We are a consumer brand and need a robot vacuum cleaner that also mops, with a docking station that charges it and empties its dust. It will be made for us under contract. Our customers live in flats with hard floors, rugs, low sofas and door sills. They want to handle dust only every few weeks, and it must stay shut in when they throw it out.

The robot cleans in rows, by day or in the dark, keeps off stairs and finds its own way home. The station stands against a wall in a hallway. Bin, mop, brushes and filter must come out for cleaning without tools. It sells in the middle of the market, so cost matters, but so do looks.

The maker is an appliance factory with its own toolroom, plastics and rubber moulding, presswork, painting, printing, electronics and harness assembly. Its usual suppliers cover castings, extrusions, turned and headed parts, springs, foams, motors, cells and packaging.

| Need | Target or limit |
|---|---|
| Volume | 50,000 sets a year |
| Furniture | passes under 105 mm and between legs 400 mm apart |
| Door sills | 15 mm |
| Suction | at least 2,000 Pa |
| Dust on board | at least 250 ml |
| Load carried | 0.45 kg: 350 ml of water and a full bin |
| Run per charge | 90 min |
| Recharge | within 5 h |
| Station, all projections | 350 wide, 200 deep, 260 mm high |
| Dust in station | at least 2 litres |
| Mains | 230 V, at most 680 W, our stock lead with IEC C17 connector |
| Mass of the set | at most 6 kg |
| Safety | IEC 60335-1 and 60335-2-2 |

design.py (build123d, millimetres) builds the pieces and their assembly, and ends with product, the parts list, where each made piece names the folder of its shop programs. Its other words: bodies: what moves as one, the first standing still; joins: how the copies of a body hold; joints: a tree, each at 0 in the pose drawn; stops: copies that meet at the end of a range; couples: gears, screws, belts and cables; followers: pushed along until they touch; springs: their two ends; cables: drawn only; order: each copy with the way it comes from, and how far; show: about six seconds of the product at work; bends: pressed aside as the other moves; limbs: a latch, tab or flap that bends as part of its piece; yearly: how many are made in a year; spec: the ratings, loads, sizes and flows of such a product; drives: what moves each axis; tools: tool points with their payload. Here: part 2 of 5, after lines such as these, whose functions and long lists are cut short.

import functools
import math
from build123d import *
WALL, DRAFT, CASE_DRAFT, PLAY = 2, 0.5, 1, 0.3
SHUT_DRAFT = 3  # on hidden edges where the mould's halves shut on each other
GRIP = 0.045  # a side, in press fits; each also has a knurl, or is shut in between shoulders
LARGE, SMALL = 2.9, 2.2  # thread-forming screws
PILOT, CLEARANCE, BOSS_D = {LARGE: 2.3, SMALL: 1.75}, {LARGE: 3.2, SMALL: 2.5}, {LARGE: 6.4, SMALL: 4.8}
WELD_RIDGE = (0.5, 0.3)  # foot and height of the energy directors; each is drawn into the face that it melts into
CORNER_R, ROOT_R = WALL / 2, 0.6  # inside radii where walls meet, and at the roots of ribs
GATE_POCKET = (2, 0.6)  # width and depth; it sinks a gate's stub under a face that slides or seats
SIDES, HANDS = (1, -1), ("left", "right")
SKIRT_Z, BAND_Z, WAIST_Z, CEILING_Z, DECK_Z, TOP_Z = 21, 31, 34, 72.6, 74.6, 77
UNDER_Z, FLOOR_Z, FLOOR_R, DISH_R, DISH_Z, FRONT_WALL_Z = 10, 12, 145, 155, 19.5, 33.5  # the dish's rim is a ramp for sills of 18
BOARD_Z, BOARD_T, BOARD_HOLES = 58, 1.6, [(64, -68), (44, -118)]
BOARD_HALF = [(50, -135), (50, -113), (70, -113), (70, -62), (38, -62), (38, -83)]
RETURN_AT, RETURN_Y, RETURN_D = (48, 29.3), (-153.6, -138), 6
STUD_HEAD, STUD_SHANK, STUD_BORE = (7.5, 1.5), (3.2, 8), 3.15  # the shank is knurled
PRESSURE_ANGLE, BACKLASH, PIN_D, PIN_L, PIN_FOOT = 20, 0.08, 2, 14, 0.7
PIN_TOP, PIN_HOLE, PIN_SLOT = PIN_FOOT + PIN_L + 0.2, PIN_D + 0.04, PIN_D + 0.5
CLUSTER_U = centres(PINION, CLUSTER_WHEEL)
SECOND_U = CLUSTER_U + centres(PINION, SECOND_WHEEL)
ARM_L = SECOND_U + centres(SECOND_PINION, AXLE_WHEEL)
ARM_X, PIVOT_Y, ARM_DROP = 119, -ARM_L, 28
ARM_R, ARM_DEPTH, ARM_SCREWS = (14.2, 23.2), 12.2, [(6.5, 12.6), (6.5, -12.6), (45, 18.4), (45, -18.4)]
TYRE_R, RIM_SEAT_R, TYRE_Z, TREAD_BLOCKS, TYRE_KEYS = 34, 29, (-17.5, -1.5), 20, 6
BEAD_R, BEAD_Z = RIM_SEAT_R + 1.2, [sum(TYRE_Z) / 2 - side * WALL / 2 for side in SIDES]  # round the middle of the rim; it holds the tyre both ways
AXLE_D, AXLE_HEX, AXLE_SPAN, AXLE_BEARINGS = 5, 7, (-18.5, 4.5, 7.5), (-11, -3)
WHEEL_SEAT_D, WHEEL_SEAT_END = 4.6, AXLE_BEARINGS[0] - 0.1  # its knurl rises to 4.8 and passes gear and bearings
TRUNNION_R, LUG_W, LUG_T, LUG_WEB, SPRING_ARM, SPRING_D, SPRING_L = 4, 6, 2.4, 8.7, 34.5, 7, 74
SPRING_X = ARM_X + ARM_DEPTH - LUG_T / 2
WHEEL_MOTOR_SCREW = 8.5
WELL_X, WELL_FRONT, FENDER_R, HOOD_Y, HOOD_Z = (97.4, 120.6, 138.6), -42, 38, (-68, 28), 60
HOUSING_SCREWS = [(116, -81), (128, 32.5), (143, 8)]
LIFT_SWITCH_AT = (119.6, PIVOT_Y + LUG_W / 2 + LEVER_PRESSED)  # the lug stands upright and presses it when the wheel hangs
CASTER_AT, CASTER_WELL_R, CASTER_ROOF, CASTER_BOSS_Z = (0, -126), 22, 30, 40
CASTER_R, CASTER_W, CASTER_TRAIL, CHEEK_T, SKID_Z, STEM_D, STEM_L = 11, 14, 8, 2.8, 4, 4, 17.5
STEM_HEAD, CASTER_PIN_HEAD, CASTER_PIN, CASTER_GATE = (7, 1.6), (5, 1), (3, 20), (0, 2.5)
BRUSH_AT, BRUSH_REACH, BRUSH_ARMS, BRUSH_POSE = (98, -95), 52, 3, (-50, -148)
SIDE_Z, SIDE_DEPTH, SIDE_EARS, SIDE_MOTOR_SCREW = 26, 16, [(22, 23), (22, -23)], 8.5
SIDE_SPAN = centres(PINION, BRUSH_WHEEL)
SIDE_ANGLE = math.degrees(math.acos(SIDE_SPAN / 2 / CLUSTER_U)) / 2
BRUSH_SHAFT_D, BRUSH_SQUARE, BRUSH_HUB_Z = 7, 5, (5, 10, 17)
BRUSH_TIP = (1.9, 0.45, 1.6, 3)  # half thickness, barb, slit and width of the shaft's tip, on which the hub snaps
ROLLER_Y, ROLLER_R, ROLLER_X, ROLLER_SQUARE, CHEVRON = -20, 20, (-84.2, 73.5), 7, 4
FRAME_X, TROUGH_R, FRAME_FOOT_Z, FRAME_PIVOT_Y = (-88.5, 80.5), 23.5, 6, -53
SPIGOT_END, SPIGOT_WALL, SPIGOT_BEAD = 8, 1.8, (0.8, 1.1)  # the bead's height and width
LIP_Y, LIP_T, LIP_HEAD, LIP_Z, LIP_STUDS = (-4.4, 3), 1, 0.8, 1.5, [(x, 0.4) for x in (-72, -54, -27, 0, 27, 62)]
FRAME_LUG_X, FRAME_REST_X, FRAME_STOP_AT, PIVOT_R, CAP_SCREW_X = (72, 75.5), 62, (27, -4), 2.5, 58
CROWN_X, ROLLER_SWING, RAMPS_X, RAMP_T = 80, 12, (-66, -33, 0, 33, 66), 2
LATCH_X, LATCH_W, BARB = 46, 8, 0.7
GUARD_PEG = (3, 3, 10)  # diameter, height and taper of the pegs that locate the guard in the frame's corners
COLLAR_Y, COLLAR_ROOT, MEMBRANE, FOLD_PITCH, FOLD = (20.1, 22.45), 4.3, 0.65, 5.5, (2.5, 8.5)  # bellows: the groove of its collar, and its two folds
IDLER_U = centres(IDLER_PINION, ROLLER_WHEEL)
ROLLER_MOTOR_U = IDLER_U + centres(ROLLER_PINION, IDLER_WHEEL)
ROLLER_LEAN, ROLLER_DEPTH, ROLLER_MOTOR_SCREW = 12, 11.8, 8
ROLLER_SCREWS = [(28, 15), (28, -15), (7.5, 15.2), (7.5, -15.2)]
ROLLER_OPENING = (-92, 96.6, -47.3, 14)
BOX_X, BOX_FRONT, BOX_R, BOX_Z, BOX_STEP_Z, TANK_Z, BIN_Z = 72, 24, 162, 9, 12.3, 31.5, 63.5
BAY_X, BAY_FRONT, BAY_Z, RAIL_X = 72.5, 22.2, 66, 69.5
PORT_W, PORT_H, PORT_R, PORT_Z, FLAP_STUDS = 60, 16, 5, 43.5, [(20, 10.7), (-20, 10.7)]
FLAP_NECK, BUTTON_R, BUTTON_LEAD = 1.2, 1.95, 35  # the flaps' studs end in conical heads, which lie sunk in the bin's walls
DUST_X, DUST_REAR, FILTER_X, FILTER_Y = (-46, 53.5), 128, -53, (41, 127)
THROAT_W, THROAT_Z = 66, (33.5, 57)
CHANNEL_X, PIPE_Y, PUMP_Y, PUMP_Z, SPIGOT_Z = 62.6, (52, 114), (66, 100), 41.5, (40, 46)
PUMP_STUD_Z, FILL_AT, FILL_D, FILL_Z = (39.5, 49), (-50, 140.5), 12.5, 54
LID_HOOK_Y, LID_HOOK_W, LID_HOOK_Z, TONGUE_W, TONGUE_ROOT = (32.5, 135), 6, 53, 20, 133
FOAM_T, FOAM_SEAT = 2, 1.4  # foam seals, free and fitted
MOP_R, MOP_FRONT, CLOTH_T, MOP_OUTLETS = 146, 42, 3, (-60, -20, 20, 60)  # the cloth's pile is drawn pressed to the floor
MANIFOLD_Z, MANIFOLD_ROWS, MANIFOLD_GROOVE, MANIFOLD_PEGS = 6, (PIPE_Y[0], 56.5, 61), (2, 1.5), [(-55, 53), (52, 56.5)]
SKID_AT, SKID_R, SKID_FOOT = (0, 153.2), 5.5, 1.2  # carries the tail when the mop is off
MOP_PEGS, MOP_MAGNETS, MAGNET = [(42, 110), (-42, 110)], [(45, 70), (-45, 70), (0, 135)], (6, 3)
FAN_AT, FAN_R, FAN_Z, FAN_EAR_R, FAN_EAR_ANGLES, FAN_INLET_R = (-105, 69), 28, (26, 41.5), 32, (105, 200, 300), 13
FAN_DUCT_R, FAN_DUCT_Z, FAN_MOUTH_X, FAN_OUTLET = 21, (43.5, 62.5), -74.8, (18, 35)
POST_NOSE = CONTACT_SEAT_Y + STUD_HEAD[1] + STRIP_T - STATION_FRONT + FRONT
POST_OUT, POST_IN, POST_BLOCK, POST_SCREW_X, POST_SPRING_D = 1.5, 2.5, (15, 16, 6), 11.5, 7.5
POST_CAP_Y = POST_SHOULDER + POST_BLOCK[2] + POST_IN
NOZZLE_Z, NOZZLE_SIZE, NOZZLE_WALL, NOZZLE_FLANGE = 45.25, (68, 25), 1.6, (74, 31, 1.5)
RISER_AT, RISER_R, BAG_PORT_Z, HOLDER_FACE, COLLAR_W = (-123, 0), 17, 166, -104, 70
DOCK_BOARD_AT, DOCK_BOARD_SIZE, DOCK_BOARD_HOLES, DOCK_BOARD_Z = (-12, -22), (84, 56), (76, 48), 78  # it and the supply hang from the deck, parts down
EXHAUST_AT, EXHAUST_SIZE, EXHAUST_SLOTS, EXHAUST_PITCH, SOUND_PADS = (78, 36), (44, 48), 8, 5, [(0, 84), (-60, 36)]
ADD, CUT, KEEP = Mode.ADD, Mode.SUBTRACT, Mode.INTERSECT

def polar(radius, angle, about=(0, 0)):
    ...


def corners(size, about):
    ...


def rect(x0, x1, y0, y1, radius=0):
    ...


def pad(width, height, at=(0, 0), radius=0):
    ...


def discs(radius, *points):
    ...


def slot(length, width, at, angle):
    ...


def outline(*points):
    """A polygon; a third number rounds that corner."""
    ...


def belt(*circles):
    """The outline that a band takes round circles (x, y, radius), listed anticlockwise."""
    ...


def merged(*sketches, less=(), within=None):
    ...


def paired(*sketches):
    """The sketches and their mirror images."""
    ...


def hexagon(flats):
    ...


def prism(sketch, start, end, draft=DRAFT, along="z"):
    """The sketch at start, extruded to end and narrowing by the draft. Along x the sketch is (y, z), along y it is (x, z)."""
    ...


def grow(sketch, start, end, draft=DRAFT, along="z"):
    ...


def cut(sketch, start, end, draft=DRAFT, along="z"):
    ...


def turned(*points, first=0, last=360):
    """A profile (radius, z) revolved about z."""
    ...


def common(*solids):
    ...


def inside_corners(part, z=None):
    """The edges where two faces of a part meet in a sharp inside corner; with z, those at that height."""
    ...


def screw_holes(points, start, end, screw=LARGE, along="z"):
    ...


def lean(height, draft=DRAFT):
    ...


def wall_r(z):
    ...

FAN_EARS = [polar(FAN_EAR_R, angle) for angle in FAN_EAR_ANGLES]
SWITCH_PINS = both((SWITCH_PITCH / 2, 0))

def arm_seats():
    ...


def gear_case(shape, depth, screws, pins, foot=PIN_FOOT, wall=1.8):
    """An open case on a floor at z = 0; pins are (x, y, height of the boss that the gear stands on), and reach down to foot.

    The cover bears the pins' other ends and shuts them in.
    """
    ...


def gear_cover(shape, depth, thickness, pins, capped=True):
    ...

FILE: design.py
# ---------------------------------------------------------------- drive wheels
def arm_outline(inset):
    return belt((0, 0, ARM_R[0] - inset), (ARM_L, 0, ARM_R[1] - inset))


SPRING_EYE = polar(SPRING_ARM, 90 + ARM_DROP)
SPRING_START, SPRING_Z = PIVOT_Y + SPRING_EYE[0] + 5.6, TYRE_R + SPRING_EYE[1]


def make_left_arm():
    """Its lug leans forward; the thin eye takes the spring's hook, the wide web meets the stop and the lift switch."""
    axle, half, motor_screws = (ARM_L, 0), LUG_W / 2, [(0, side * WHEEL_MOTOR_SCREW) for side in SIDES]
    with BuildPart() as arm:
        gear_case(arm_outline, ARM_DEPTH, ARM_SCREWS, [(CLUSTER_U, 0, 2.85), (SECOND_U, 0, 2.35)])
        grow(discs(ARM_R[0] - 0.3), 0, -7, CASE_DRAFT)  # the sleeve round the motor is the inner journal
        cut(discs(12.45), -7, 0, CASE_DRAFT)
        cut(merged(discs(3.25), discs(1.7, *motor_screws)), 0, WALL, 0)
        grow(discs(8, axle), 0, AXLE_BEARINGS[0], CASE_DRAFT)
        cut(discs(4.75, axle), WALL, AXLE_BEARINGS[0])
        for z in AXLE_BEARINGS:  # seats of two 685 bearings
            cut(discs(5.5 - GRIP, axle), z, z + 5, 0)
        bar = lambda back, reach: rect(back, half, ARM_R[0] - 1, reach).rotate(Axis.Z, ARM_DROP)
        x, y = SPRING_EYE
        eye = merged(bar(-half, SPRING_ARM), discs(3.3, (x, y)), rect(x, SPRING_START - PIVOT_Y, y - 3.8, y + 3), less=[discs(1.2, (x, y))])
        grow(eye, ARM_DEPTH, ARM_DEPTH - LUG_T, 0)
        grow(bar(half - 2.2, SPRING_ARM - 5), ARM_DEPTH, ARM_DEPTH - LUG_WEB)
    return arm.part


def make_right_arm():
    with BuildPart() as arm:
        add(make_left_arm())
        mirror(about=Plane.XZ, mode=Mode.REPLACE)
    return arm.part


def make_arm_cover():
    top = ARM_DEPTH + WALL
    with BuildPart() as cover:
        gear_cover(arm_outline(0), ARM_DEPTH, WALL, [(CLUSTER_U, 0, 11.65), (SECOND_U, 0, 11.65)])
        grow(discs(5.5), top, WELL_X[2] - 3 - PLAY - ARM_X, 0)
        grow(discs(TRUNNION_R + 0.04), top, WELL_X[2] - ARM_X)
        cut(discs(2.3), ARM_DEPTH, WELL_X[2] - ARM_X - WALL)
        screw_holes(ARM_SCREWS, ARM_DEPTH, top, SMALL)
    return cover.part


def make_axle():
    with BuildPart() as axle:
        add(turned((0, AXLE_SPAN[0]), (WHEEL_SEAT_D / 2 - 0.4, AXLE_SPAN[0]), (WHEEL_SEAT_D / 2, AXLE_SPAN[0] + 0.4), (WHEEL_SEAT_D / 2, WHEEL_SEAT_END),
                   (AXLE_D / 2, WHEEL_SEAT_END + 0.5), (AXLE_D / 2, AXLE_SPAN[1]), (0, AXLE_SPAN[1])))  # knurled where the wheel sits
        grow(hexagon(AXLE_HEX), *AXLE_SPAN[1:], 0)
    return axle.part


def make_wheel():
    outer, inner, hub_top = AXLE_SPAN[0], TYRE_Z[1] - 0.5, AXLE_BEARINGS[0]
    with BuildPart() as wheel:
        grow(discs(RIM_SEAT_R + 0.2), BEAD_Z[0], outer, CASE_DRAFT)
        grow(discs(RIM_SEAT_R + 0.2), *BEAD_Z, 0)
        grow(discs(RIM_SEAT_R + 0.2), BEAD_Z[1], inner, CASE_DRAFT)
        cut(discs(RIM_SEAT_R - 1.8), inner, outer + WALL, CASE_DRAFT)
        grow(discs(5), outer + WALL, hub_top - 0.5, CASE_DRAFT)
        fillet(inside_corners(wheel.part, outer + WALL), CORNER_R)
        with PolarLocations(0, TYRE_KEYS):
            grow(rect(4, RIM_SEAT_R - 1.5, -0.7, 0.7), outer + WALL, hub_top - 1)
        fillet([edge for edge in inside_corners(wheel.part) if TYRE_Z[0] + 0.5 < edge.center().Z < hub_top - 1.5], ROOT_R)
        grow(merged(discs(BEAD_R), less=[discs(RIM_SEAT_R - 1)]), BEAD_Z[1], BEAD_Z[0], CASE_DRAFT)
        with PolarLocations(0, TYRE_KEYS):
            for root, end in zip(BEAD_Z, (TYRE_Z[0], inner)):
                grow(rect(RIM_SEAT_R - 1, RIM_SEAT_R + 1, -1, 1), root, end)
        grow(discs(3.35), hub_top - 0.5, hub_top, 0)
        cut(discs(WHEEL_SEAT_D / 2 - 0.04), outer, hub_top, 0)
    return wheel.part


def make_tyre():
    (z0, z1), step = TYRE_Z, 360 / TREAD_BLOCKS
    with BuildPart() as tyre:
        grow(discs(TYRE_R - 2), *TYRE_Z, 0)
        with PolarLocations(0, TREAD_BLOCKS):  # right across, so that a sill's edge finds its way into a gap
            add(turned((TYRE_R - 3, z0), (TYRE_R, z0), (TYRE_R, z1), (TYRE_R - 3, z1), first=-step * 0.3, last=step * 0.3))
        cut(discs(RIM_SEAT_R - 0.1), *TYRE_Z, 0)
        cut(discs(BEAD_R + PLAY), BEAD_Z[0] - 0.1, BEAD_Z[1] + 0.1, 0)  # takes the wheel's bead and its gate's stub
        with PolarLocations(0, TYRE_KEYS):
            cut(rect(RIM_SEAT_R - 1, RIM_SEAT_R + 1, -1, 1), *TYRE_Z, 0)
    return tyre.part


def housing_room():
    arch = prism(discs(FENDER_R - WALL, (0, TYRE_R)), WELL_X[0], WELL_X[1], 0, "x")
    return [common(arch, prism(rect(WELL_X[0] + WALL, ARM_X - 0.4, -50, 50), TYRE_R, CEILING_Z)),
            prism(rect(ARM_X - 1.2, WELL_X[2] - 3, -FENDER_R + 1, HOOD_Y[1] - WALL), TYRE_R, HOOD_Z - WALL),
            prism(rect(ARM_X - PLAY - 0.2, WELL_X[2] - 3, -90, -FENDER_R + 8), TYRE_R, HOOD_Z - WALL)]


def hood_front():
    """Leans the hood's open end."""
    return prism(rect(0, 200, HOOD_Y[0] - 3, 100), TYRE_R, CEILING_Z, SHUT_DRAFT)


def housing_core():
    """The rooms and the arm's seats, with the leaning ends on which the mould shuts."""
    ends = prism(rect(ARM_X - 8, ARM_X + 1, -90, 0), TYRE_R, HOOD_Z, SHUT_DRAFT), prism(rect(ARM_X, WELL_X[2] + 0.4, -90, 0), TYRE_R, HOOD_Z, SHUT_DRAFT)
    return [common(room, hood_front()) for room in housing_room()] + [common(seat, end) for seat, end in zip(arm_seats(), ends)]


def make_left_housing():
    roof, hook = HOOD_Z - WALL, SPRING_START + SPRING_L
    with BuildPart() as housing:
        add(common(prism(discs(FENDER_R, (0, TYRE_R)), WELL_X[0] - 1, WELL_X[1] + 1, 0, "x"), prism(rect(*WELL_X[:2], -50, 50), TYRE_R, CEILING_Z)))
        add(common(prism(rect(ARM_X - 2.4, WELL_X[2], HOOD_Y[0] - 6, HOOD_Y[1], 1.5), TYRE_R, HOOD_Z), hood_front()))
        grow(rect(ARM_X - 4.3, ARM_X - 0.6, PIVOT_Y - ARM_R[0] - 3, -FENDER_R + 4), TYRE_R, TYRE_R + ARM_R[0] + 3)
        for (x, y), root in zip(HOUSING_SCREWS, ((0, 5), (0, -5.5), (-5.5, 0))):
            grow(merged(belt((x, y, 3.6), (x + root[0], y + root[1], 3.6)), less=[rect(ARM_X - 0.6, 130, PIVOT_Y - 17, -50)]), TYRE_R, TYRE_R + WALL, 0)
        grow(rect(WELL_X[0] + 0.3, ARM_X - 2, WELL_FRONT - WALL, 1 - FENDER_R), TYRE_R, TYRE_R + WALL, 0)
        screw_holes(HOUSING_SCREWS, TYRE_R, TYRE_R + WALL)
        add(housing_room(), mode=CUT)
        high = lambda: [edge for edge in inside_corners(housing.part) if edge.center().Z > TYRE_R + 5]
        fillet([edge for edge in high() if abs(edge.center().X - ARM_X) > 5], CORNER_R)
        fillet([edge for edge in high() if edge.length > 30 and edge.geom_type == GeomType.LINE], ROOT_R)  # along the hood's inner side
        add(arm_seats(), mode=CUT)
        grow(pad(8, 4, (ARM_X + 7, 0)), roof, TYRE_R + ARM_R[1], 0)  # the arm stands against it
        cut(rect(ARM_X + ARM_DEPTH - LUG_WEB - 0.8, ARM_X + ARM_DEPTH + 0.8, -90, PIVOT_Y + LUG_W / 2), roof, HOOD_Z, 0)  # the lug meets its end when the wheel hangs
        grow(rect(SPRING_X - 1.6, SPRING_X + 1.6, hook - 0.05, hook + 3.6), HOOD_Z, CEILING_Z - 0.5)  # the deck keeps the spring's hook on it
        grow(merged(pad(12, 1.6, (SPRING_X, hook + 1.9)), rect(SPRING_X - 0.8, SPRING_X + 0.8, hook + 1, hook + 8)), HOOD_Z, SPRING_Z - 0.6)
        ribs = rect(SPRING_X - 6.3, SPRING_X + 6.3, -40, hook + 9)  # stiffen the roof under the hook
        grow(merged(ribs, less=[rect(SPRING_X - 4.7, SPRING_X + 4.7, -50, hook + 7.4)]), HOOD_Z, SPRING_Z + 1)
        grow(rect(ARM_X - 4.1, ARM_X - 1, LIFT_SWITCH_AT[1] - 1.4, LIFT_SWITCH_AT[1] + 1.4), TYRE_R + ARM_R[0] + 3, HOOD_Z)
        grow(discs(0.97, *[(LIFT_SWITCH_AT[0] + x, LIFT_SWITCH_AT[1]) for x, _ in SWITCH_PINS]), HOOD_Z, HOOD_Z + 3, 0)
    return housing.part


def make_right_housing():
    with BuildPart() as housing:
        add(make_left_housing())
        mirror(about=Plane.YZ, mode=Mode.REPLACE)
    return housing.part


def coil(outer, wire, length):
    with BuildPart() as spring:
        grow(merged(discs(outer / 2), less=[discs(outer / 2 - wire)]), 0, length, 0)
    return spring.part


SUSPENSION, RETURN, POST_SPRING = (SPRING_D, 0.8, SPRING_L), (RETURN_D, 0.5, RETURN_Y[1] - RETURN_Y[0]), (POST_SPRING_D, 0.5, POST_CAP_Y - POST_NOSE - WALL)


def make_suspension_spring():
    return coil(*SUSPENSION)  # between eye and post; its hooks reach 4 further at each end, through the one and round the other


def make_return_spring():
    return coil(*RETURN)


def make_post_spring():
    return coil(*POST_SPRING)


# ---------------------------------------------------------------- caster
def caster_bores():
    return [prism(discs(CASTER_PIN[0] / 2 - GRIP, (CASTER_TRAIL, CASTER_R)), 0, side * 30, 0, "x") for side in SIDES]


def make_caster_fork():
    """Its cheeks are skids that lead the wheel up a sill."""
    top, inner, skirt = CASTER_ROOF - 0.8, CASTER_W / 2 + 0.2, CASTER_R + 3.5
    skid = outline((-20, top), (-20, UNDER_Z + 2), (1, SKID_Z, 3), (CASTER_TRAIL + 4, SKID_Z, 3), (20, UNDER_Z + 2), (20, top))
    with BuildPart() as fork:
        grow(discs(CASTER_WELL_R - 1.5), top, skirt, 1)
        cut(discs(CASTER_WELL_R - 3.6), skirt, top - WALL, 1)
        add(common(prism(paired(rect(inner, inner + CHEEK_T, -25, 25)), top - WALL, 0), prism(discs(CASTER_WELL_R - 2.3), top, 0, 1),
                   prism(skid, -20, 20, 0, "x")))
        grow(discs(4), top - WALL, 2 * CASTER_R + 0.3)
        fillet([edge for edge in inside_corners(fork.part) if edge.center().Z > skirt + 1], CORNER_R)
        cut(rect(-inner - 0.3, inner + 0.3, 0, 30), skirt, top - WALL - 3)
        grow(discs(3.6), top, CASTER_ROOF, 0)
        cut(discs(STEM_D / 2 - GRIP), 2 * CASTER_R, CASTER_ROOF, 0)
        add(caster_bores(), mode=CUT)
    return fork.part


def make_caster_wheel():
    half = CASTER_W / 2
    with BuildPart() as wheel:
        with BuildSketch(Plane.XZ):
            add(outline((1.58, 0), (CASTER_R, 0), (CASTER_R - 0.5, half, 1.2), (CASTER_R - 2.4, half), (CASTER_R - 2.6, 1), (3.6, 1), (3.4, half),
                        (1.66, half)))
            mirror(about=Plane.XZ)
        revolve(axis=Axis.Z)
        cut(pad(GATE_POCKET[0], 4, CASTER_GATE), half, half - GATE_POCKET[1])  # a notch across the hub's end
    return wheel.part


def headed_pin(head, shank):
    """The head stands on z = 0."""
    with BuildPart() as pin:
        add(turned((0, -shank[1]), (shank[0] / 2 - 0.3, -shank[1]), (shank[0] / 2, 0.3 - shank[1]), (shank[0] / 2, 0), (head[0] / 2, 0),
                   (head[0] / 2, head[1], 0.6), (0, head[1])))
    return pin.part


def make_caster_stem():
    return headed_pin(STEM_HEAD, (STEM_D, STEM_L))  # knurled at its tip


def make_caster_pin():
    return headed_pin(CASTER_PIN_HEAD, CASTER_PIN)  # knurled under its head


def make_contact_stud():
    return headed_pin(STUD_HEAD, STUD_SHANK)


# ---------------------------------------------------------------- side brushes
SIDE_UPPER, SIDE_LOWER = polar(CLUSTER_U, SIDE_ANGLE), polar(SIDE_SPAN, -SIDE_ANGLE)
SIDE_ACROSS = math.degrees(math.atan2(SIDE_LOWER[1] - SIDE_UPPER[1], SIDE_LOWER[0] - SIDE_UPPER[0]))


def side_outline(inset):
    return belt((0, 0, 14 - inset), (*polar(CLUSTER_U, -SIDE_ANGLE), 14.2 - inset), (*SIDE_UPPER, 14.2 - inset))


def side_ears():
    return merged(*[belt((x, y, 3.8), (x - 3, y * 0.8, 3.8)) for x, y in SIDE_EARS], less=[side_outline(1)])


def make_side_case():
    with BuildPart() as case:
        gear_case(side_outline, SIDE_DEPTH, [], [(*SIDE_UPPER, 6.85), (*SIDE_LOWER, 2.35)], foot=0)
        grow(discs(2.1, SIDE_UPPER, SIDE_LOWER), 0, -PIN_FOOT)
        grow(side_ears(), SIDE_DEPTH, 0, CASE_DRAFT)
        cut(discs(CLEARANCE[LARGE] / 2 + 0.2, *SIDE_EARS), SIDE_DEPTH, 0)
        grow(discs(5.9), 0, BRUSH_HUB_Z[2] + PLAY - SIDE_Z)  # bush of the brush's shaft, and pilot in the chassis
        cut(discs(BRUSH_SHAFT_D / 2 + 0.12), WALL, BRUSH_HUB_Z[2] - SIDE_Z)
    return case.part


def make_side_cover():
    top = SIDE_DEPTH + WALL
    with BuildPart() as cover:
        gear_cover(merged(side_outline(0), side_ears()), SIDE_DEPTH, WALL, [(*SIDE_UPPER, 15.65), (*SIDE_LOWER, 11.15)], capped=False)  # the motor covers the pins
        cut(slot(PIN_SLOT, PIN_HOLE, SIDE_UPPER, SIDE_ACROSS), SIDE_DEPTH - 1, top, 0)  # the lower pin locates; the upper one has the long seat in the case
        cut(merged(discs(3.25), discs(1.4, *[polar(SIDE_MOTOR_SCREW, SIDE_ANGLE + side * 90) for side in SIDES])), SIDE_DEPTH, top, 0)
        screw_holes(SIDE_EARS, SIDE_DEPTH, top)
    return cover.part


TUFT_ROOT, TUFT_W = (7, 16), 3


def tuft_channels():
    channel = prism(rect(TUFT_ROOT[0], TUFT_ROOT[1] + 1, -TUFT_W / 2 - 0.03, TUFT_W / 2 + 0.03), BRUSH_HUB_Z[0], BRUSH_HUB_Z[0] + 2.8, 0)
    return [Rot(0, 0, k * 360 / BRUSH_ARMS) * channel for k in range(BRUSH_ARMS)]


def make_brush_hub():
    low, seat, top = BRUSH_HUB_Z
    with BuildPart() as hub:
        grow(discs(7.5), low, low + WALL, 0)
        grow(discs(4.9), low + WALL, top)
        with PolarLocations(0, BRUSH_ARMS):
            grow(rect(4, TUFT_ROOT[1], -2.9, 2.9), low, low + 4.4, 2)
        add(tuft_channels(), mode=CUT)
        cut(pad(BRUSH_SQUARE + 0.1, BRUSH_SQUARE + 0.1), top, seat)
        cut(discs(BRUSH_TIP[0] + BRUSH_TIP[1] + 0.8), low, seat - WALL, 0)
        cut(pad(2 * BRUSH_TIP[0] + 0.2, 2 * BRUSH_TIP[0] + 0.2), seat - WALL, seat, 0)  # the shaft's barbs catch under it
    return hub.part


def make_tuft():
    low = BRUSH_HUB_Z[0]
    with BuildPart() as tuft:
        for x, width, z0, z1 in ((TUFT_ROOT[0], TUFT_W, low, low + 2.8), (TUFT_ROOT[1], TUFT_W, low, low + 2.8), (36, 3.4, 1.6, 3.8), (BRUSH_REACH, 6, 0, 1.4)):
            with BuildSketch(Plane.YZ.offset(x)):
                add(rect(-width / 2, width / 2, z0, z1, 0.6))
        loft(ruled=True)
    return tuft.part


# ---------------------------------------------------------------- roller
ROLLER_DRIVE = Plane((FRAME_X[1], ROLLER_Y, ROLLER_R), x_dir=(0, *polar(1, 90 + ROLLER_LEAN)), z_dir=(1, 0, 0)).location
CASE_MOUNTS = [tuple((ROLLER_DRIVE * Pos(u, v)).position)[1:] for u, v in ROLLER_SCREWS[:2]]
LATCH_Y = (ROLLER_Y - TROUGH_R, ROLLER_Y + TROUGH_R)


def trough(inset, end):
    """The roller's tunnel and the hood that leads up to the bin."""
    radius, top, x0 = TROUGH_R - inset, PORT_Z + PORT_H / 2 + WALL - inset, FRAME_X[0] + inset
    arch = merged(discs(radius, (ROLLER_Y, ROLLER_R)), less=[rect(-60, 20, -10, ROLLER_R)])
    hood = outline((ROLLER_Y - 8, ROLLER_R), (10, ROLLER_R), (10, top), (-3 + inset / 4, top, 6), (ROLLER_Y - 8, ROLLER_R + radius - 3))
    half = PORT_W / 2 + WALL - inset + 0.3
    return [common(prism(arch, x0 - 1, end, 0, "x"), prism(rect(x0, FRAME_X[1] + (10 if end == FRAME_X[1] else -inset), -60, 20), ROLLER_R, 60)),
            common(prism(hood, -40, 40, 0, "x"), prism(rect(-half, half, -60, ROLLER_Y + radius), ROLLER_R, 60))]


def frame_notches():
    """Open downward, for the end cap and for the gear case's bearing boss."""
    shape = lambda r: outline((ROLLER_Y - r - 0.4, 0), (ROLLER_Y + r + 0.4, 0), (ROLLER_Y + r, ROLLER_R + r, r - 0.2), (ROLLER_Y - r, ROLLER_R + r, r - 0.2))
    return [prism(shape(7), FRAME_X[0] - 1, FRAME_X[0] + 4, 0, "x"), prism(shape(12.6), FRAME_X[1] - 4, FRAME_X[1] + 1, 0, "x")]


def port(grown=0):
    return pad(PORT_W + 2 * grown, PORT_H + 2 * grown, (0, PORT_Z), PORT_R + grown)


def frame_mouth():
    return prism(port(), SPIGOT_END, LATCH_Y[1] - 3.5, along="y")


def spigot_taper():
    """The sides of the wall under the spigot."""
    half = PORT_W / 2 + 3 + lean(PORT_Z - ROLLER_R, SHUT_DRAFT)
    return prism(rect(-half, half, ROLLER_Y, 30), ROLLER_R, PORT_Z, SHUT_DRAFT)

def make_roller_frame():
    z = ROLLER_R
    with BuildPart() as frame:
        add(trough(0, FRAME_X[1]))
        add(common(prism(rect(FRAME_X[0], FRAME_X[1] + 10, *LATCH_Y), z, FRAME_FOOT_Z), prism(rect(-100, FRAME_X[1], -60, 20), 0, 60, 0)))
        plate = outline((LATCH_Y[0] + 0.5, z), (LATCH_Y[1] - 3, z), (CASE_MOUNTS[1][0] + 4, CASE_MOUNTS[1][1] + 3.4, 2),
                        (CASE_MOUNTS[1][0] - 3, CASE_MOUNTS[1][1] + 3.4, 1), (CASE_MOUNTS[1][0] - 3.4, z + 26),
                        (ROLLER_Y - 6, z + 21), (CASE_MOUNTS[0][0] + 3.4, z + 23), (CASE_MOUNTS[0][0] + 1, CASE_MOUNTS[0][1] + 3.4, 1),
                        (LATCH_Y[0] + 0.9, CASE_MOUNTS[0][1] + 3.4, 1))
        add(common(prism(plate, FRAME_X[1] - 3, FRAME_X[1], 0, "x"), prism(rect(FRAME_X[1] - WALL - 0.25, 100, -60, 20), z, 60)))
        cut(discs(14.3, tuple((ROLLER_DRIVE * Pos(ROLLER_MOTOR_U, 0)).position)[1:]), FRAME_X[1] - 4, FRAME_X[1], 0, "x")
        y, slant = LATCH_Y[1], lean(PORT_Z - z)
        add(common(prism(outline((y - WALL, z), (y, z), (y + slant, PORT_Z), (y - WALL + slant, PORT_Z)), -40, 40, 0, "x"), spigot_taper()))
        grow(port(SPIGOT_WALL), LATCH_Y[1] - 1, SPIGOT_END, 0, "y")
        grow(port(SPIGOT_WALL + SPIGOT_BEAD[0]), SPIGOT_END - SPIGOT_BEAD[1], SPIGOT_END, 0, "y")  # the bellows's cuff locks behind it
        # Pivot arms, rests, and the ledges for the guard's latches, ramped so that a pull takes the guard off
        grow(paired(rect(*FRAME_LUG_X, FRAME_PIVOT_Y - 4.5, LATCH_Y[0] + 1), discs(1.7, (sum(FRAME_LUG_X) / 2, FRAME_PIVOT_Y - 4.5))), z - 3, z + 3, 0)
        for x0, x1 in ((FRAME_LUG_X[0] - 6, FRAME_LUG_X[0]), (-FRAME_LUG_X[0], 6 - FRAME_LUG_X[0])):
            grow(discs(PIVOT_R, (FRAME_PIVOT_Y, z)), x0, x1, 0, "x")
        grow(paired(rect(FRAME_REST_X - 3, FRAME_REST_X + 3, LATCH_Y[1] - 1, ROLLER_OPENING[3] + 2.4)), z - WALL, z + 1, 0)
        for y, way in zip(LATCH_Y, (-1, 1)):
            ledge = outline(*[(y + way * out, z + up) for out, up in ((-0.8, -WALL), (BARB + 0.1, -WALL), (BARB + 0.1, 0), (-0.8, BARB + 0.9))])
            for side in SIDES:
                grow(ledge, side * LATCH_X - LATCH_W / 2, side * LATCH_X + LATCH_W / 2, 0, "x")
        add(trough(WALL, FRAME_X[1] - 1), mode=CUT)
        wide = lean(z - FRAME_FOOT_Z)
        cut(rect(FRAME_X[0] + WALL - wide, FRAME_X[1] - WALL + wide, LATCH_Y[0] + WALL - wide, LATCH_Y[1] - WALL + wide), FRAME_FOOT_Z, z)
        add([*frame_notches(), frame_mouth()], mode=CUT)
        screw_holes(CASE_MOUNTS, FRAME_X[1] - 3, FRAME_X[1], SMALL, "x")
    return frame.part


CAP_REACH = FRAME_LUG_X[0] - CAP_SCREW_X - PLAY


def cap_groove():
    return prism(discs(PIVOT_R + 0.15), CAP_REACH - 6.2, CAP_REACH + 1, 0, "x")


def make_pivot_cap():
    """About its screw; +x is toward the pivot."""
    with BuildPart() as cap:
        grow(rect(-3.5, CAP_REACH, -4.6, 4.6, 1), 0, WALL, 0)
        grow(rect(CAP_REACH - 8, CAP_REACH, -4.6, 4.6, 1), WALL, PIVOT_R + 2, 2)
        add(cap_groove(), mode=CUT)
        screw_holes([(0, 0)], 0, WALL, SMALL)
    return cap.part


def roller_outline(inset):
    return belt((0, 0, 16.2 - inset), (*ROLLER_SCREWS[3], 2.9 - min(inset, 2)), (*ROLLER_SCREWS[1], 2.9 - min(inset, 2)), (ROLLER_MOTOR_U, 0, 13 - inset),
                (*ROLLER_SCREWS[0], 2.9 - min(inset, 2)), (*ROLLER_SCREWS[2], 2.9 - min(inset, 2)))


def make_roller_case():
    motor = (ROLLER_MOTOR_U, 0)
    with BuildPart() as case:
        gear_case(roller_outline, ROLLER_DEPTH, ROLLER_SCREWS, [(IDLER_U, 0, 2.25)])
        grow(discs(12.4), 0, -4.5, CASE_DRAFT)
        cut(discs(9.3), -4.5, WALL, 0)
        cut(discs(10.5 - GRIP), -3, WALL, 0)  # seat of a 6801 bearing
        cut(merged(discs(5.05, motor), discs(1.4, *[(motor[0], side * ROLLER_MOTOR_SCREW) for side in SIDES])), 0, WALL, 0)
    return case.part


def make_roller_cover():
    top = ROLLER_DEPTH + 1.8
    with BuildPart() as cover:
        gear_cover(roller_outline(0), ROLLER_DEPTH, 1.8, [(IDLER_U, 0, 11.45)])
        grow(discs(3.5), ROLLER_DEPTH, 7.2)
        cut(discs(2.62), 7.2, top)
        cut(discs(3.8, (ROLLER_MOTOR_U, 0)), ROLLER_DEPTH, ROLLER_DEPTH + 0.7, 0)  # clears the motor's shaft and the pinion's gate
        screw_holes(ROLLER_SCREWS, ROLLER_DEPTH, top, SMALL)
    return cover.part


CORE_R, ROW_Z, BLADE_T, BRISTLE_T = 10, (9.6, 12.4), 1.6, 3
ROW_X = (ROLLER_X[0] + 3, ROLLER_X[1] - 3)


def chevron(y0, y1, ends=ROW_X):
    middle = sum(ROW_X) / 2
    return outline((ends[0], y0 - CHEVRON), (middle, y0 + CHEVRON), (ends[1], y0 - CHEVRON), (ends[1], y1 - CHEVRON), (middle, y1 + CHEVRON),
                   (ends[0], y1 - CHEVRON))


def core_bore():
    return [prism(discs(8 - GRIP), ROLLER_X[0] - 30, ROLLER_X[0] + 5, 0, "x"), prism(discs(7.2), ROLLER_X[0] + 5, ROLLER_X[1] - WALL, along="x"),
            prism(discs(1.3), CROWN_X + 3, ROLLER_X[1], along="x")]


def make_roller_core():
    """About the roller's axis, with a V-shaped channel on either side for a blade and a row of bristles."""
    half = (BLADE_T + BRISTLE_T) / 2 + 0.03
    with BuildPart() as core:
        add(Rot(0, 90, 0) * turned((0, ROLLER_X[0]), (CORE_R, ROLLER_X[0]), (CORE_R, ROLLER_X[1] - 0.2), (0, ROLLER_X[1] + 0.1)))
        with Locations(Rot(0, 0, 0), Rot(180, 0, 0)):
            grow(chevron(-half - 1.5, half + 1.5, (ROW_X[0] - 2, ROW_X[1] + 2)), 0, ROW_Z[1])
            cut(chevron(-half, half), *ROW_Z, 0)
        for x, less in ((ROLLER_X[1] - 0.5, 1.4), (CROWN_X - 4, 1.4), (CROWN_X, 0), (CROWN_X + 3, 1.2)):  # crowned, so that the roller swings out of its socket
            with BuildSketch(Plane.YZ.offset(x)):
                Rectangle(ROLLER_SQUARE - less, ROLLER_SQUARE - less, rotation=45)
        loft(ruled=True)
        add(core_bore(), mode=CUT)  # the open end takes a 688 bearing
    return core.part


def row(y0, y1):
    with BuildPart() as part:
        grow(chevron(y0, y1), ROW_Z[0], ROLLER_R + 1, 0)
        add(prism(discs(ROLLER_R), *ROLLER_X, 0, "x"), mode=KEEP)
    return part.part


def make_blade():
    return row(-(BLADE_T + BRISTLE_T) / 2, (BLADE_T - BRISTLE_T) / 2)


def make_bristle_row():
    with BuildPart() as bristles:
        add(row((BLADE_T - BRISTLE_T) / 2, (BLADE_T + BRISTLE_T) / 2))
        cut(merged(*[pad(1, 30, (ROW_X[0] + 5.5 * k, 0)) for k in range(1, 28)]), ROW_Z[1], ROLLER_R + 1, 0)
    return bristles.part


CAP_FACE = FRAME_X[0] + WALL + 0.7


def make_end_cap():
    """About the roller's axis; its tongue lies in the frame's notch and on the guard."""
    with BuildPart() as cap:
        grow(discs(13), CAP_FACE, ROLLER_X[0] - 0.2, 0, "x")
        grow(outline((-7.1, FRAME_FOOT_Z - ROLLER_R), (7.1, FRAME_FOOT_Z - ROLLER_R), (6.9, 6.9, 6.7), (-6.9, 6.9, 6.7)), CAP_FACE - 3, CAP_FACE, 0, "x")
        grow(discs(5.1), ROLLER_X[0] - 0.2, ROLLER_X[0], 0, "x")
        grow(discs(4 + GRIP), ROLLER_X[0], ROLLER_X[0] + 5, 0, "x")  # in a 688 bearing
        cut(discs(2.2), CAP_FACE - 3, ROLLER_X[0] + 3, along="x")
    return cap.part


def latch_taper(y, way):
    """The sides of the guard's latches and of the windows under them."""
    low = FRAME_FOOT_Z - WALL
    return prism(paired(pad(LATCH_W + 2 * lean(ROLLER_R - low, SHUT_DRAFT), 8, (LATCH_X, y + way * (BARB + 1.1)))), low, 30, SHUT_DRAFT)


def latch_windows(top=ROLLER_R - 0.1):
    """Under the guard's barbs."""
    return [common(prism(pad(200, 8, (0, y + way * (BARB + 0.3 - 4))), FRAME_FOOT_Z - WALL, top), latch_taper(y, way)) for y, way in zip(LATCH_Y, (-1, 1))]


def guard_ramp(below=False):
    """A fin that leads the guard up a sill; or the room below it."""
    low, root, tip = FRAME_FOOT_Z - WALL, LATCH_Y[0] - 2.7, (LATCH_Y[0] - 12.5, UNDER_Z - 1.4)
    if below:
        return outline((root, low), tip, (tip[0], low))
    return outline((root + 1.5, low), (root, low), tip, (tip[0], tip[1] + 0.9), (tip[0] + 5, tip[1] + 0.7), (root + 1.5, FRAME_FOOT_Z))


def make_roller_guard():
    low = FRAME_FOOT_Z - WALL
    with BuildPart() as guard:
        grow(rect(FRAME_X[0] - 1, FRAME_X[1] - 0.5, LATCH_Y[0] - 2.7, LATCH_Y[1] + 2.7, 2), low, FRAME_FOOT_Z, 0)
        chamfer(guard.edges().group_by(Axis.Z)[0], 0.8)
        cut(rect(ROLLER_X[0] - 0.5, FRAME_X[1] + 1, ROLLER_Y - 15.5, LIP_Y[0] + LIP_T), low, FRAME_FOOT_Z, 0)
        grow(rect(ROW_X[1] + 2.5, FRAME_X[1] - 0.5, ROLLER_Y - 16, LIP_Y[0] + 2), low, FRAME_FOOT_Z, 0)
        cut(rect(ROW_X[0] - 0.2, ROW_X[1] + 0.2, LIP_Y[0], LIP_Y[1] + 0.2), FRAME_FOOT_Z, FRAME_FOOT_Z - LIP_HEAD + 0.1, 0)  # seat of the lip
        cut(discs(1.2, *LIP_STUDS), low, FRAME_FOOT_Z, 0)
        for y, way in zip(LATCH_Y, (-1, 1)):
            hook = outline(*[(y + way * out, z) for out, z in ((BARB + 0.15, FRAME_FOOT_Z), (2.6, FRAME_FOOT_Z), (2.3, ROLLER_R + 3.4), (1.4, ROLLER_R + 3.4),
                                                               (0.1, ROLLER_R + 1.2), (0.1, ROLLER_R + BARB), (BARB + 0.15, ROLLER_R - 0.05))])
            add(common(prism(hook, -60, 60, 0, "x"), latch_taper(y, way)))
        add(latch_windows(), mode=CUT)
        diameter, height, taper = GUARD_PEG
        less = 2 * (WALL + 0.1) + diameter
        pegs = corners((FRAME_X[1] - FRAME_X[0] - less, 2 * TROUGH_R - less), (sum(FRAME_X) / 2, ROLLER_Y))
        grow(discs(diameter / 2, *pegs), FRAME_FOOT_Z, FRAME_FOOT_Z + height, taper)  # they take the floor's drag off the latches
        for x in RAMPS_X:
            grow(guard_ramp(), x - RAMP_T / 2, x + RAMP_T / 2, 0, "x")
    return guard.part


def make_guard_lip():
    """Its head is buttoned into the guard, and clamped under the frame's rear wall."""
    seat = FRAME_FOOT_Z - LIP_HEAD + 0.1
    with BuildPart() as lip:
        grow(rect(*ROW_X, *LIP_Y), seat, seat + LIP_HEAD, 0)
        grow(rect(*ROW_X, LIP_Y[0], LIP_Y[0] + LIP_T), seat, LIP_Z, 2)
        grow(discs(1.35, *LIP_STUDS), seat, FRAME_FOOT_Z - WALL, 0)
    return lip.part


CUFF_Y, BELLOWS_END = LATCH_Y[1] + 0.7, BOX_FRONT + 1.5  # its thin, flared lip is pressed 1.3 back by the bin
FOLDS = [SPIGOT_END + 0.1 + k * FOLD_PITCH for k in range(2)]


def round_port(*section):
    """A section (out from the port's edge, y) run all round the port."""
    a, b = PORT_W / 2 - PORT_R, PORT_H / 2 - PORT_R
    face = (Plane.XZ.location * outline(*[(PORT_R + p[0], *p[1:]) for p in section])).face()
    with BuildPart() as ring:
        with Locations((a, b, 0)):
            add(Solid.revolve(face, 90, Axis.Z))
            add(Solid.extrude(face, (0, -b, 0)))
            add(Solid.extrude(face.rotate(Axis.Z, 90), (-a, 0, 0)))
        mirror(about=Plane.XZ)
        mirror(about=Plane.YZ)
    return Pos(0, 0, PORT_Z) * Rot(-90, 0, 0) * ring.part


def bellows_inside():
    grip, bead, (root, crest) = SPIGOT_WALL - 0.2, SPIGOT_END - SPIGOT_BEAD[1] - 0.1, FOLD
    folds = [p for y in FOLDS for p in ((root, y + MEMBRANE), (crest - MEMBRANE, y + MEMBRANE, 0.6), (crest - MEMBRANE, y + FOLD_PITCH / 2, 0.6), (root, y + FOLD_PITCH / 2))]
    return [(grip, CUFF_Y), (grip, bead), (root, bead), *folds, (root, COLLAR_Y[0] - 1.3), (1.4, COLLAR_Y[0]), (1.4, COLLAR_Y[1] + 0.4), (5.1, BELLOWS_END)]


def make_bellows():
    """A cuff on the frame's spigot, two thin folds, a grooved collar in the chassis's notch, and a lip that suction draws on to the bin."""
    root, crest, flange, (front, back) = FOLD[0] + MEMBRANE, FOLD[1], COLLAR_ROOT + 2.2, COLLAR_Y
    folds = [p for y in FOLDS for p in ((root, y), (crest, y, 1.2), (crest, y + FOLD_PITCH / 2 + MEMBRANE, 1.2), (root, y + FOLD_PITCH / 2 + MEMBRANE))]
    outside = [(root + 0.6, CUFF_Y), (root + 0.6, FOLDS[0]), *folds[1:], (root, front - 1.3), (flange, front - 1.3), (flange, front), (COLLAR_ROOT, front),
               (COLLAR_ROOT, back), (flange, back), (flange, back + 0.8), (3.2, back + 0.8), (5.5, BELLOWS_END - 0.55)]
    with BuildPart() as bellows:
        add(round_port(*outside, *reversed(bellows_inside())))
    return bellows.part


# ---------------------------------------------------------------- bin, tank and mop
PIPES = [(CHANNEL_X, y) for y in PIPE_Y]  # outlet, suction
FLAP_Y = (BOX_FRONT + WALL + 0.2, DUST_REAR + WALL)


def box_outline(inset=0):
    with BuildSketch() as sketch:
        add(rect(inset - BOX_X, BOX_X - inset, BOX_FRONT + inset, 200))
        Circle(BOX_R - inset, mode=KEEP)
        fillet(sketch.vertices(), max(4 - inset, 0.8))
    return sketch.sketch


def weld_ridge(rim, z):
    """An energy director of 60 degrees that stands on z; rim gives the wall's middle line, moved inward."""
    foot, height = WELD_RIDGE
    with BuildPart() as ridge:
        grow(rim(-foot / 2), z, z + height, 30)
        cut(rim(foot / 2), z, z + height, -30)
    return ridge.part


def make_tank():
    inset, foot = lean(BIN_Z - TANK_Z), BOX_X - RAIL_X + PLAY
    with BuildPart() as tank:
        grow(box_outline(inset), TANK_Z, BOX_STEP_Z - PLAY)
        grow(box_outline(foot), BOX_STEP_Z - PLAY, BOX_Z, 0)
        cut(box_outline(inset + WALL), TANK_Z, BOX_STEP_Z + WALL - PLAY)
        cut(box_outline(foot + WALL), BOX_STEP_Z + WALL - PLAY, BOX_Z + WALL, 0)
        grow(discs(4.8, *MOP_PEGS, *MOP_MAGNETS), BOX_Z + WALL, BOX_Z + 5, 0)
        cut(merged(discs(3.15, *MOP_PEGS), discs(MAGNET[0] / 2 + 0.1, *MOP_MAGNETS)), BOX_Z, BOX_Z + MAGNET[1], 0)
        grow(discs(3.6, PIPES[0]), BOX_Z + WALL, TANK_Z)  # the outlet's standpipe is welded to the bin like the rim
        cut(discs(1.9, PIPES[0]), BOX_Z, TANK_Z)
        add([weld_ridge(lambda more: box_outline(inset + WALL / 2 + more), TANK_Z), weld_ridge(lambda more: discs(2.55 - more, PIPES[0]), TANK_Z)])
        cut(discs(1.1, *MANIFOLD_PEGS), BOX_Z, BOX_Z + 0.9, 0)
        with Locations(SKID_AT):
            add(turned((0, SKID_FOOT), (SKID_R - 1, SKID_FOOT, 3.5), (SKID_R, BOX_Z), (0, BOX_Z)))
            cut(discs(SKID_R - WALL - 0.2), BOX_Z + WALL, SKID_FOOT + WALL + 0.3, 8)
    return tank.part


def make_manifold():
    """Cemented under the tank, which closes its grooves: they fork twice, so that the ways to all four nozzles are equally long."""
    (trunk, fork, last), (width, depth), half = MANIFOLD_ROWS, MANIFOLD_GROOVE, MANIFOLD_GROOVE[0] / 2
    near, far = MOP_OUTLETS[2:]
    middle, nozzles = (near + far) / 2, [(x, last) for x in MOP_OUTLETS]
    run = lambda x0, x1, y0, y1: rect(x0 - half, x1 + half, y0 - half, y1 + half)
    with BuildPart() as manifold:
        grow(rect(-CHANNEL_X - 4, CHANNEL_X + 4, trunk - 4, last + 3.5, 2), BOX_Z, MANIFOLD_Z, 0)
        grow(discs(1, *MANIFOLD_PEGS), BOX_Z, BOX_Z + 0.8, 0)
        grow(discs(1.7, *nozzles), MANIFOLD_Z, CLOTH_T + 1.2, 5)
        cut(merged(run(0, CHANNEL_X, trunk, trunk), run(0, 0, trunk, fork), run(-middle, middle, fork, fork),
                   paired(run(middle, middle, fork, last), run(near, far, last, last))), BOX_Z, BOX_Z - depth, 0)
        cut(discs(0.55, *nozzles), BOX_Z - depth, CLOTH_T + 1.2, 0)
    return manifold.part


def bin_openings():
    """What the side cores form, by the way that they leave."""
    studs = discs(1.4, *[(x, PORT_Z + z) for x, z in FLAP_STUDS])
    catches = merged(*[rect(y - LID_HOOK_W / 2 - 0.4, y + LID_HOOK_W / 2 + 0.4, LID_HOOK_Z - 2.6, LID_HOOK_Z) for y in LID_HOOK_Y])
    outlet = pad(2 * (FAN_DUCT_R - WALL), FAN_DUCT_Z[1] - FAN_DUCT_Z[0] - 2 * WALL, (FAN_AT[1], sum(FAN_DUCT_Z) / 2), 2)
    throat = rect(-THROAT_W / 2 - 0.3, THROAT_W / 2 + 0.3, THROAT_Z[0] - 0.3, THROAT_Z[1] + 0.3, 2)
    pockets = merged(*[belt((x, PORT_Z, BUTTON_R + 0.1), (x, PORT_Z + z, BUTTON_R + 0.1)) for x, z in FLAP_STUDS])  # inside the bellows's lip
    return {"-Y": [prism(merged(port(), studs), -20, BOX_FRONT + WALL + 0.4, 0, "y"), prism(discs(STUD_BORE / 2, *[(CHANNEL_X, z) for z in PUMP_STUD_Z]), -20,
            BOX_FRONT + WALL + 0.4, 0, "y"), prism(pockets, -20, FLAP_Y[0] - FLAP_NECK, 0, "y")],
            "+Y": [prism(throat, BOX_R + 1, FLAP_Y[1], along="y"), prism(merged(port(), studs), FLAP_Y[1], DUST_REAR - 0.4, 0, "y")],
            "+X": [prism(catches, 120, BOX_X - WALL - 0.3, 0, "x")], "-X": [prism(merged(catches, outlet), -120, WALL + 0.3 - BOX_X, 0, "x")]}


def tongue_notch():
    return prism(rect(-TONGUE_W / 2 - 1.5, TONGUE_W / 2 + 1.5, DUST_REAR + 6, 180), BIN_Z, THROAT_Z[1] + WALL, SHUT_DRAFT)


def dust_seal_corners(grown=0):
    """Over the walls of the dust room and the filter."""
    left, right, rear = DUST_X[1] + WALL + grown, DUST_X[0] - WALL - grown, DUST_REAR + WALL + grown
    return [(left, BOX_FRONT - grown), (left, rear), (-BOX_X - grown, rear), (-BOX_X - grown, FILTER_Y[0] - WALL - grown), (right, FILTER_Y[0] - WALL - grown),
            (right, BOX_FRONT - grown)]


def dust_seal_seat():
    return prism(outline(*dust_seal_corners(0.4)), BIN_Z, BIN_Z - FOAM_SEAT, 0)


def make_bin():
    """Its floor closes the tank. Dust lies in the middle, filter and clean air on the right, the pump in a dry channel on the left."""
    floor, inner, rib = TANK_Z + WALL, BOX_X - WALL, 1.7
    with BuildPart() as box:
        grow(box_outline(), BIN_Z, TANK_Z)
        dust = merged(rect(*DUST_X, BOX_FRONT + WALL, DUST_REAR), rect(-inner, DUST_X[0] + 1, FILTER_Y[0] + 2, FILTER_Y[1] - 2))
        dry = merged(box_outline(WALL), less=[rect(-90, DUST_X[1] + rib, FILTER_Y[0] - 2, DUST_REAR + rib), rect(DUST_X[0] - rib, DUST_X[1] + rib, 0, 50)])
        cut(merged(dust, dry), BIN_Z, floor)
        add(common(prism(rect(-THROAT_W / 2 - WALL - 0.3, THROAT_W / 2 + WALL + 0.3, DUST_REAR + 1, 170), floor, THROAT_Z[1] + WALL),
                   prism(box_outline(1), BIN_Z, TANK_Z)))
        fillet([edge for edge in inside_corners(box.part) if edge.center().Z < THROAT_Z[1]], CORNER_R)
        cut(pad(10.7, FILTER_Y[1] - FILTER_Y[0] + 0.7, (FILTER_X, sum(FILTER_Y) / 2)), BIN_Z, floor)  # the filter's slot keeps square corners for its seal
        add([tongue_notch(), dust_seal_seat()], mode=CUT)
        for x, z in FLAP_STUDS:  # grooves for the heads of the emptying flap's studs
            cut(rect(x - BUTTON_R - PLAY, x + BUTTON_R + PLAY, DUST_REAR - 1, FLAP_Y[1] - FLAP_NECK + lean(BIN_Z - PORT_Z - z)), BIN_Z, PORT_Z + PORT_H / 2)
        grow(merged(*[pad(16, 1.6, (CHANNEL_X, y)) for y in (PUMP_Y[0] + 9, PUMP_Y[1] - 9)]), floor, PUMP_Z + 1)
        cut(merged(discs(6.46, (CHANNEL_X, PUMP_Z)), pad(12.92, 4, (CHANNEL_X, PUMP_Z + 2))), PUMP_Y[0], PUMP_Y[1], 0, "y")
        grow(discs(FILL_D / 2 + 1.8, FILL_AT), floor, FILL_Z)
        cut(discs(FILL_D / 2, FILL_AT), FILL_Z, TANK_Z)
        grow(discs(3.1, *PIPES), floor, SPIGOT_Z[0])
        grow(discs(1.75, *PIPES), *SPIGOT_Z)
        step = lean(BIN_Z - TANK_Z) + WALL + 0.1  # locates the tank for welding
        grow(merged(box_outline(step), less=[box_outline(step + 1.2)]), TANK_Z, TANK_Z - 1.5, 0)
        grow(discs(3.2, PIPES[1]), TANK_Z, BOX_Z + WALL + 1)
        for pipe, end in zip(PIPES, (TANK_Z, BOX_Z + WALL + 1)):
            cut(discs(1.7, pipe), end, SPIGOT_Z[0] - 1.5)
        cut(discs(0.8, *PIPES), SPIGOT_Z[1], SPIGOT_Z[0] - 1.5)
        add([opening for side in bin_openings().values() for opening in side], mode=CUT)
    return box.part


def hook_taper():
    """The sides of the lid's hooks and of the windows over them."""
    width = LID_HOOK_W + 2 * lean(BIN_Z + WALL - LID_HOOK_Z, SHUT_DRAFT)
    return prism(merged(*[pad(200, width, (0, y)) for y in LID_HOOK_Y]), BIN_Z + WALL, LID_HOOK_Z - 3, SHUT_DRAFT)


def hook_windows(low=LID_HOOK_Z):
    return common(prism(paired(rect(BOX_X - WALL - 0.25, 90, 0, 170)), BIN_Z + WALL, low), hook_taper())


def make_bin_lid():
    top, face, catch = BIN_Z + WALL, BOX_X - WALL - 0.1, wall_r(BAY_Z) - WALL - 0.4
    with BuildPart() as lid:
        slits = paired(rect(TONGUE_W / 2, TONGUE_W / 2 + 1.2, TONGUE_ROOT, 180))
        grow(merged(box_outline(), pad(TONGUE_W, 8, (0, BOX_R - 1.5), 1.5), less=[slits, discs(FILL_D / 2 + 3, FILL_AT)]), BIN_Z, top, 0)
        grow(outline((catch - 4, top), (catch, top), (catch, top + 1.5), (catch - 1, top + 1.5)), -6, 6, 0, "x")  # the latch's barb
        grow(rect(-TONGUE_W / 2 + 1.5, TONGUE_W / 2 - 1.5, BOX_R + 0.7, BOX_R + 2.5), BIN_Z, BIN_Z - 2, 0)
        lips = paired(rect(57, 66, 0, 40), rect(20, 38, 145, 170))  # locate it in the bin
        grow(merged(box_outline(WALL + 0.15), less=[box_outline(WALL + 1.6)], within=lips), BIN_Z, BIN_Z - 2.5, 0)
        hook = outline((face - 1.55, BIN_Z), (face, BIN_Z), (face, LID_HOOK_Z), (face + BARB, LID_HOOK_Z - 0.5), (face + BARB, LID_HOOK_Z - 0.8),
                       (face - 0.3, LID_HOOK_Z - 2.4), (face - 1.3, LID_HOOK_Z - 2.4))  # ramped both ways
        add(common(prism(paired(hook), 0, 170, 0, "y"), hook_taper()))
        grow(pad(9, 1.8, (CHANNEL_X, sum(PUMP_Y) / 2)), BIN_Z, PUMP_Z + 6.6)  # holds the pump in its cradle
        add(hook_windows(), mode=CUT)
    return lid.part


FLAP_T, FLAP_HINGE, HINGE_T, FLAP_TIP = 1.2, 7.6, 0.8, -PORT_H / 2 - 1.3


def make_flap():
    """About the middle of its port; suction lifts it toward +y."""
    with BuildPart() as flap:
        grow(rect(-PORT_W / 2 - 2, PORT_W / 2 + 2, FLAP_TIP, PORT_H / 2 + 5, 2), 0, FLAP_T, 0, "y")
        cut(pad(80, 3, (0, FLAP_HINGE)), FLAP_T, HINGE_T, 0, "y")
        grow(discs(1.55, *FLAP_STUDS), 0, -FLAP_NECK, 0, "y")
        grow(discs(BUTTON_R, *FLAP_STUDS), -FLAP_NECK, -WALL, BUTTON_LEAD, "y")
    return flap.part


def make_fill_plug():
    with BuildPart() as plug:
        add(turned((0.65, WALL), (FILL_D / 2 + 2, WALL, 0.5), (FILL_D / 2 + 2, 0), (FILL_D / 2 + 0.35, 0), (FILL_D / 2 + 0.3, -5), (FILL_D / 2 - 0.6, -6),
                   (FILL_D / 2 - 2, -6), (FILL_D / 2 - 2.1, 0), (0.65, 0)))  # vented
        grow(pad(10, WALL, (0, 3.5), 0.8), WALL, 10, 1)
    return plug.part


def mop_outline(inset=0):
    with BuildSketch() as sketch:
        Circle(MOP_R - inset)
        add(rect(-200, 200, MOP_FRONT + inset, 200), mode=KEEP)
        fillet(sketch.vertices(), 10 - inset)
    return sketch.sketch


def make_mop_plate():
    floor = CLOTH_T + WALL
    with BuildPart() as plate:
        grow(mop_outline(1), CLOTH_T, floor + 2.5, 2)
        cut(mop_outline(2.8), floor + 2.5, floor, 0)
        grow(merged(discs(4, *MOP_PEGS), discs(4.8, *MOP_MAGNETS), *[pad(1.4, 60, (x, 97)) for x in (-62, -22, 22, 62)]), floor, BOX_Z, 1)
        grow(discs(3, *MOP_PEGS), BOX_Z, BOX_Z + 2.8, 0)
        cut(discs(1.6, *MOP_PEGS), BOX_Z + 2.8, floor)
        cut(discs(MAGNET[0] / 2 + 0.1, *MOP_MAGNETS), BOX_Z, BOX_Z - MAGNET[1], 0)
        cut(discs(2.4, *[(x, MANIFOLD_ROWS[2]) for x in MOP_OUTLETS]), floor, CLOTH_T, 0)  # the nozzles drip through on to the cloth
    return plate.part


# ---------------------------------------------------------------- fan duct and die-cut pads
FAN_MOUTH = FAN_MOUTH_X - FAN_AT[0]
FAN_PASSAGE = (2 * (FAN_DUCT_R - WALL), FAN_DUCT_Z[1] - FAN_DUCT_Z[0] - 2 * WALL)


def fan_passage():
    return common(prism(pad(*FAN_PASSAGE, (0, sum(FAN_DUCT_Z) / 2), 2), FAN_MOUTH, -FAN_DUCT_R, along="x"),
                  prism(merged(discs(FAN_DUCT_R - WALL + 0.1), rect(0, 60, -30, 30)), 0, 80, 0))


def make_fan_duct():
    """About the fan's axis."""
    low, high = FAN_DUCT_Z
    with BuildPart() as duct:
        grow(merged(discs(FAN_DUCT_R), rect(0, FAN_MOUTH + 5, -FAN_DUCT_R, FAN_DUCT_R)), low, high, CASE_DRAFT)
        cut(rect(FAN_MOUTH, 60, -30, 30), low, high, 0)
        grow(merged(*[belt((x, y, 3.7), (x / 2, y / 2, 5)) for x, y in FAN_EARS]), low, low + WALL - 0.1, 2)
        grow(discs(3.4, *FAN_EARS), low, FAN_Z[1], 2)
        cut(discs(CLEARANCE[LARGE] / 2 + 0.1, *FAN_EARS), FAN_Z[1], low + WALL, CASE_DRAFT)
        add(fan_passage(), mode=CUT)
        cut(discs(FAN_INLET_R), low, low + WALL + 1, 0)
    return duct.part


DUCT_GASKET = (FAN_PASSAGE[0] + 4, FAN_PASSAGE[1] + 4, 2), (FAN_PASSAGE[0] - 2.4, FAN_PASSAGE[1] - 2.4, 1)
EXHAUST_FOAM, BATTERY_PAD, STATION_FOAM = (24, 18, 1, 3), (24, 34, 2, 3.5), (*EXHAUST_SIZE, 2, 8)  # length, width, corner, thickness
NOZZLE_GASKET, BAG_SEAL_R = ((NOZZLE_FLANGE[0] - 2, NOZZLE_FLANGE[1] - 2, 4), (64, 21, 2)), (RISER_R - WALL, RISER_R + 2.5)


def die_cut(sketch, thickness):
    with BuildPart() as part:
        grow(sketch, 0, thickness, 0)
    return part.part


def make_inlet_ring():
    return die_cut(merged(discs(FAN_INLET_R + 6), less=[discs(FAN_INLET_R)]), 3)


def foam_frame(sizes, thickness):
    outside, inside = (pad(width, height, radius=corner) for width, height, corner in sizes)
    return die_cut(merged(outside, less=[inside]), thickness)


def make_duct_gasket():
    return foam_frame(DUCT_GASKET, 4)


def make_nozzle_gasket():
    return foam_frame(NOZZLE_GASKET, FOAM_T)


def make_bag_seal():
    return die_cut(merged(discs(BAG_SEAL_R[1]), less=[discs(BAG_SEAL_R[0])]), FOAM_T)


DUST_AT, DUST_SEAL_HOLE = (sum(DUST_X) / 2, (BOX_FRONT + WALL + DUST_REAR) / 2), (DUST_X[1] - DUST_X[0] - 4, DUST_REAR - BOX_FRONT - WALL - 4, 2)
DUST_SEAL_CORNERS = [(x - DUST_AT[0], y - DUST_AT[1]) for x, y in dust_seal_corners()]


def make_dust_seal():
    return die_cut(merged(outline(*DUST_SEAL_CORNERS), less=[pad(*DUST_SEAL_HOLE[:2], radius=DUST_SEAL_HOLE[2])]), FOAM_T)


def foam_block(length, width, corner, thickness):
    return die_cut(pad(length, width, radius=corner), thickness)


def make_exhaust_foam():
    return foam_block(*EXHAUST_FOAM)


def make_battery_pad():
    return foam_block(*BATTERY_PAD)


def make_station_foam():
    return foam_block(*STATION_FOAM)


# ---------------------------------------------------------------- circuit boards
def bare_board(shape, holes):
    with BuildPart() as board:
        grow(shape, 0, BOARD_T, 0)
        screw_holes(holes, 0, BOARD_T, SMALL)
    return board.part


BOARD_CORNERS = [*BOARD_HALF, *[(-x, y) for x, y in reversed(BOARD_HALF)]]
DOCK_HOLES = corners(DOCK_BOARD_HOLES, (0, 0))
SOCKETS = {  # x, y, turn
    **{f"{hand} {name}": (side * x, -130.5, 0) for hand, side in zip(HANDS, SIDES) for name, x in (("bumper", 40), ("front cliff", 30), ("range", 19))},
    **{f"{hand} {name}": (side * 65.5, y, side * 90) for hand, side in zip(HANDS, SIDES)
       for name, y in (("brush", -108.3), ("side cliff", -99.8), ("wheel", -88.8), ("lift", -79))},
    "middle range": (-10.3, -130.5, 0), "pump": (43, -66.3, 0), "roller": (53, -66.5, 0), "battery": (46, -75, 0), "dock": (57, -75, 0),
    "receivers": (58, -88, 90), "speaker": (58, -97, 90), "thermistor": (34, -87.5, 0),
    "scanner": (-45, -66.3, 0), "keys": (-53, -74, 0), "fan": (-45, -81.5, 0), "wall": (-58, -107.3, -90),
}
KEY_SOCKET = (-3, -26)
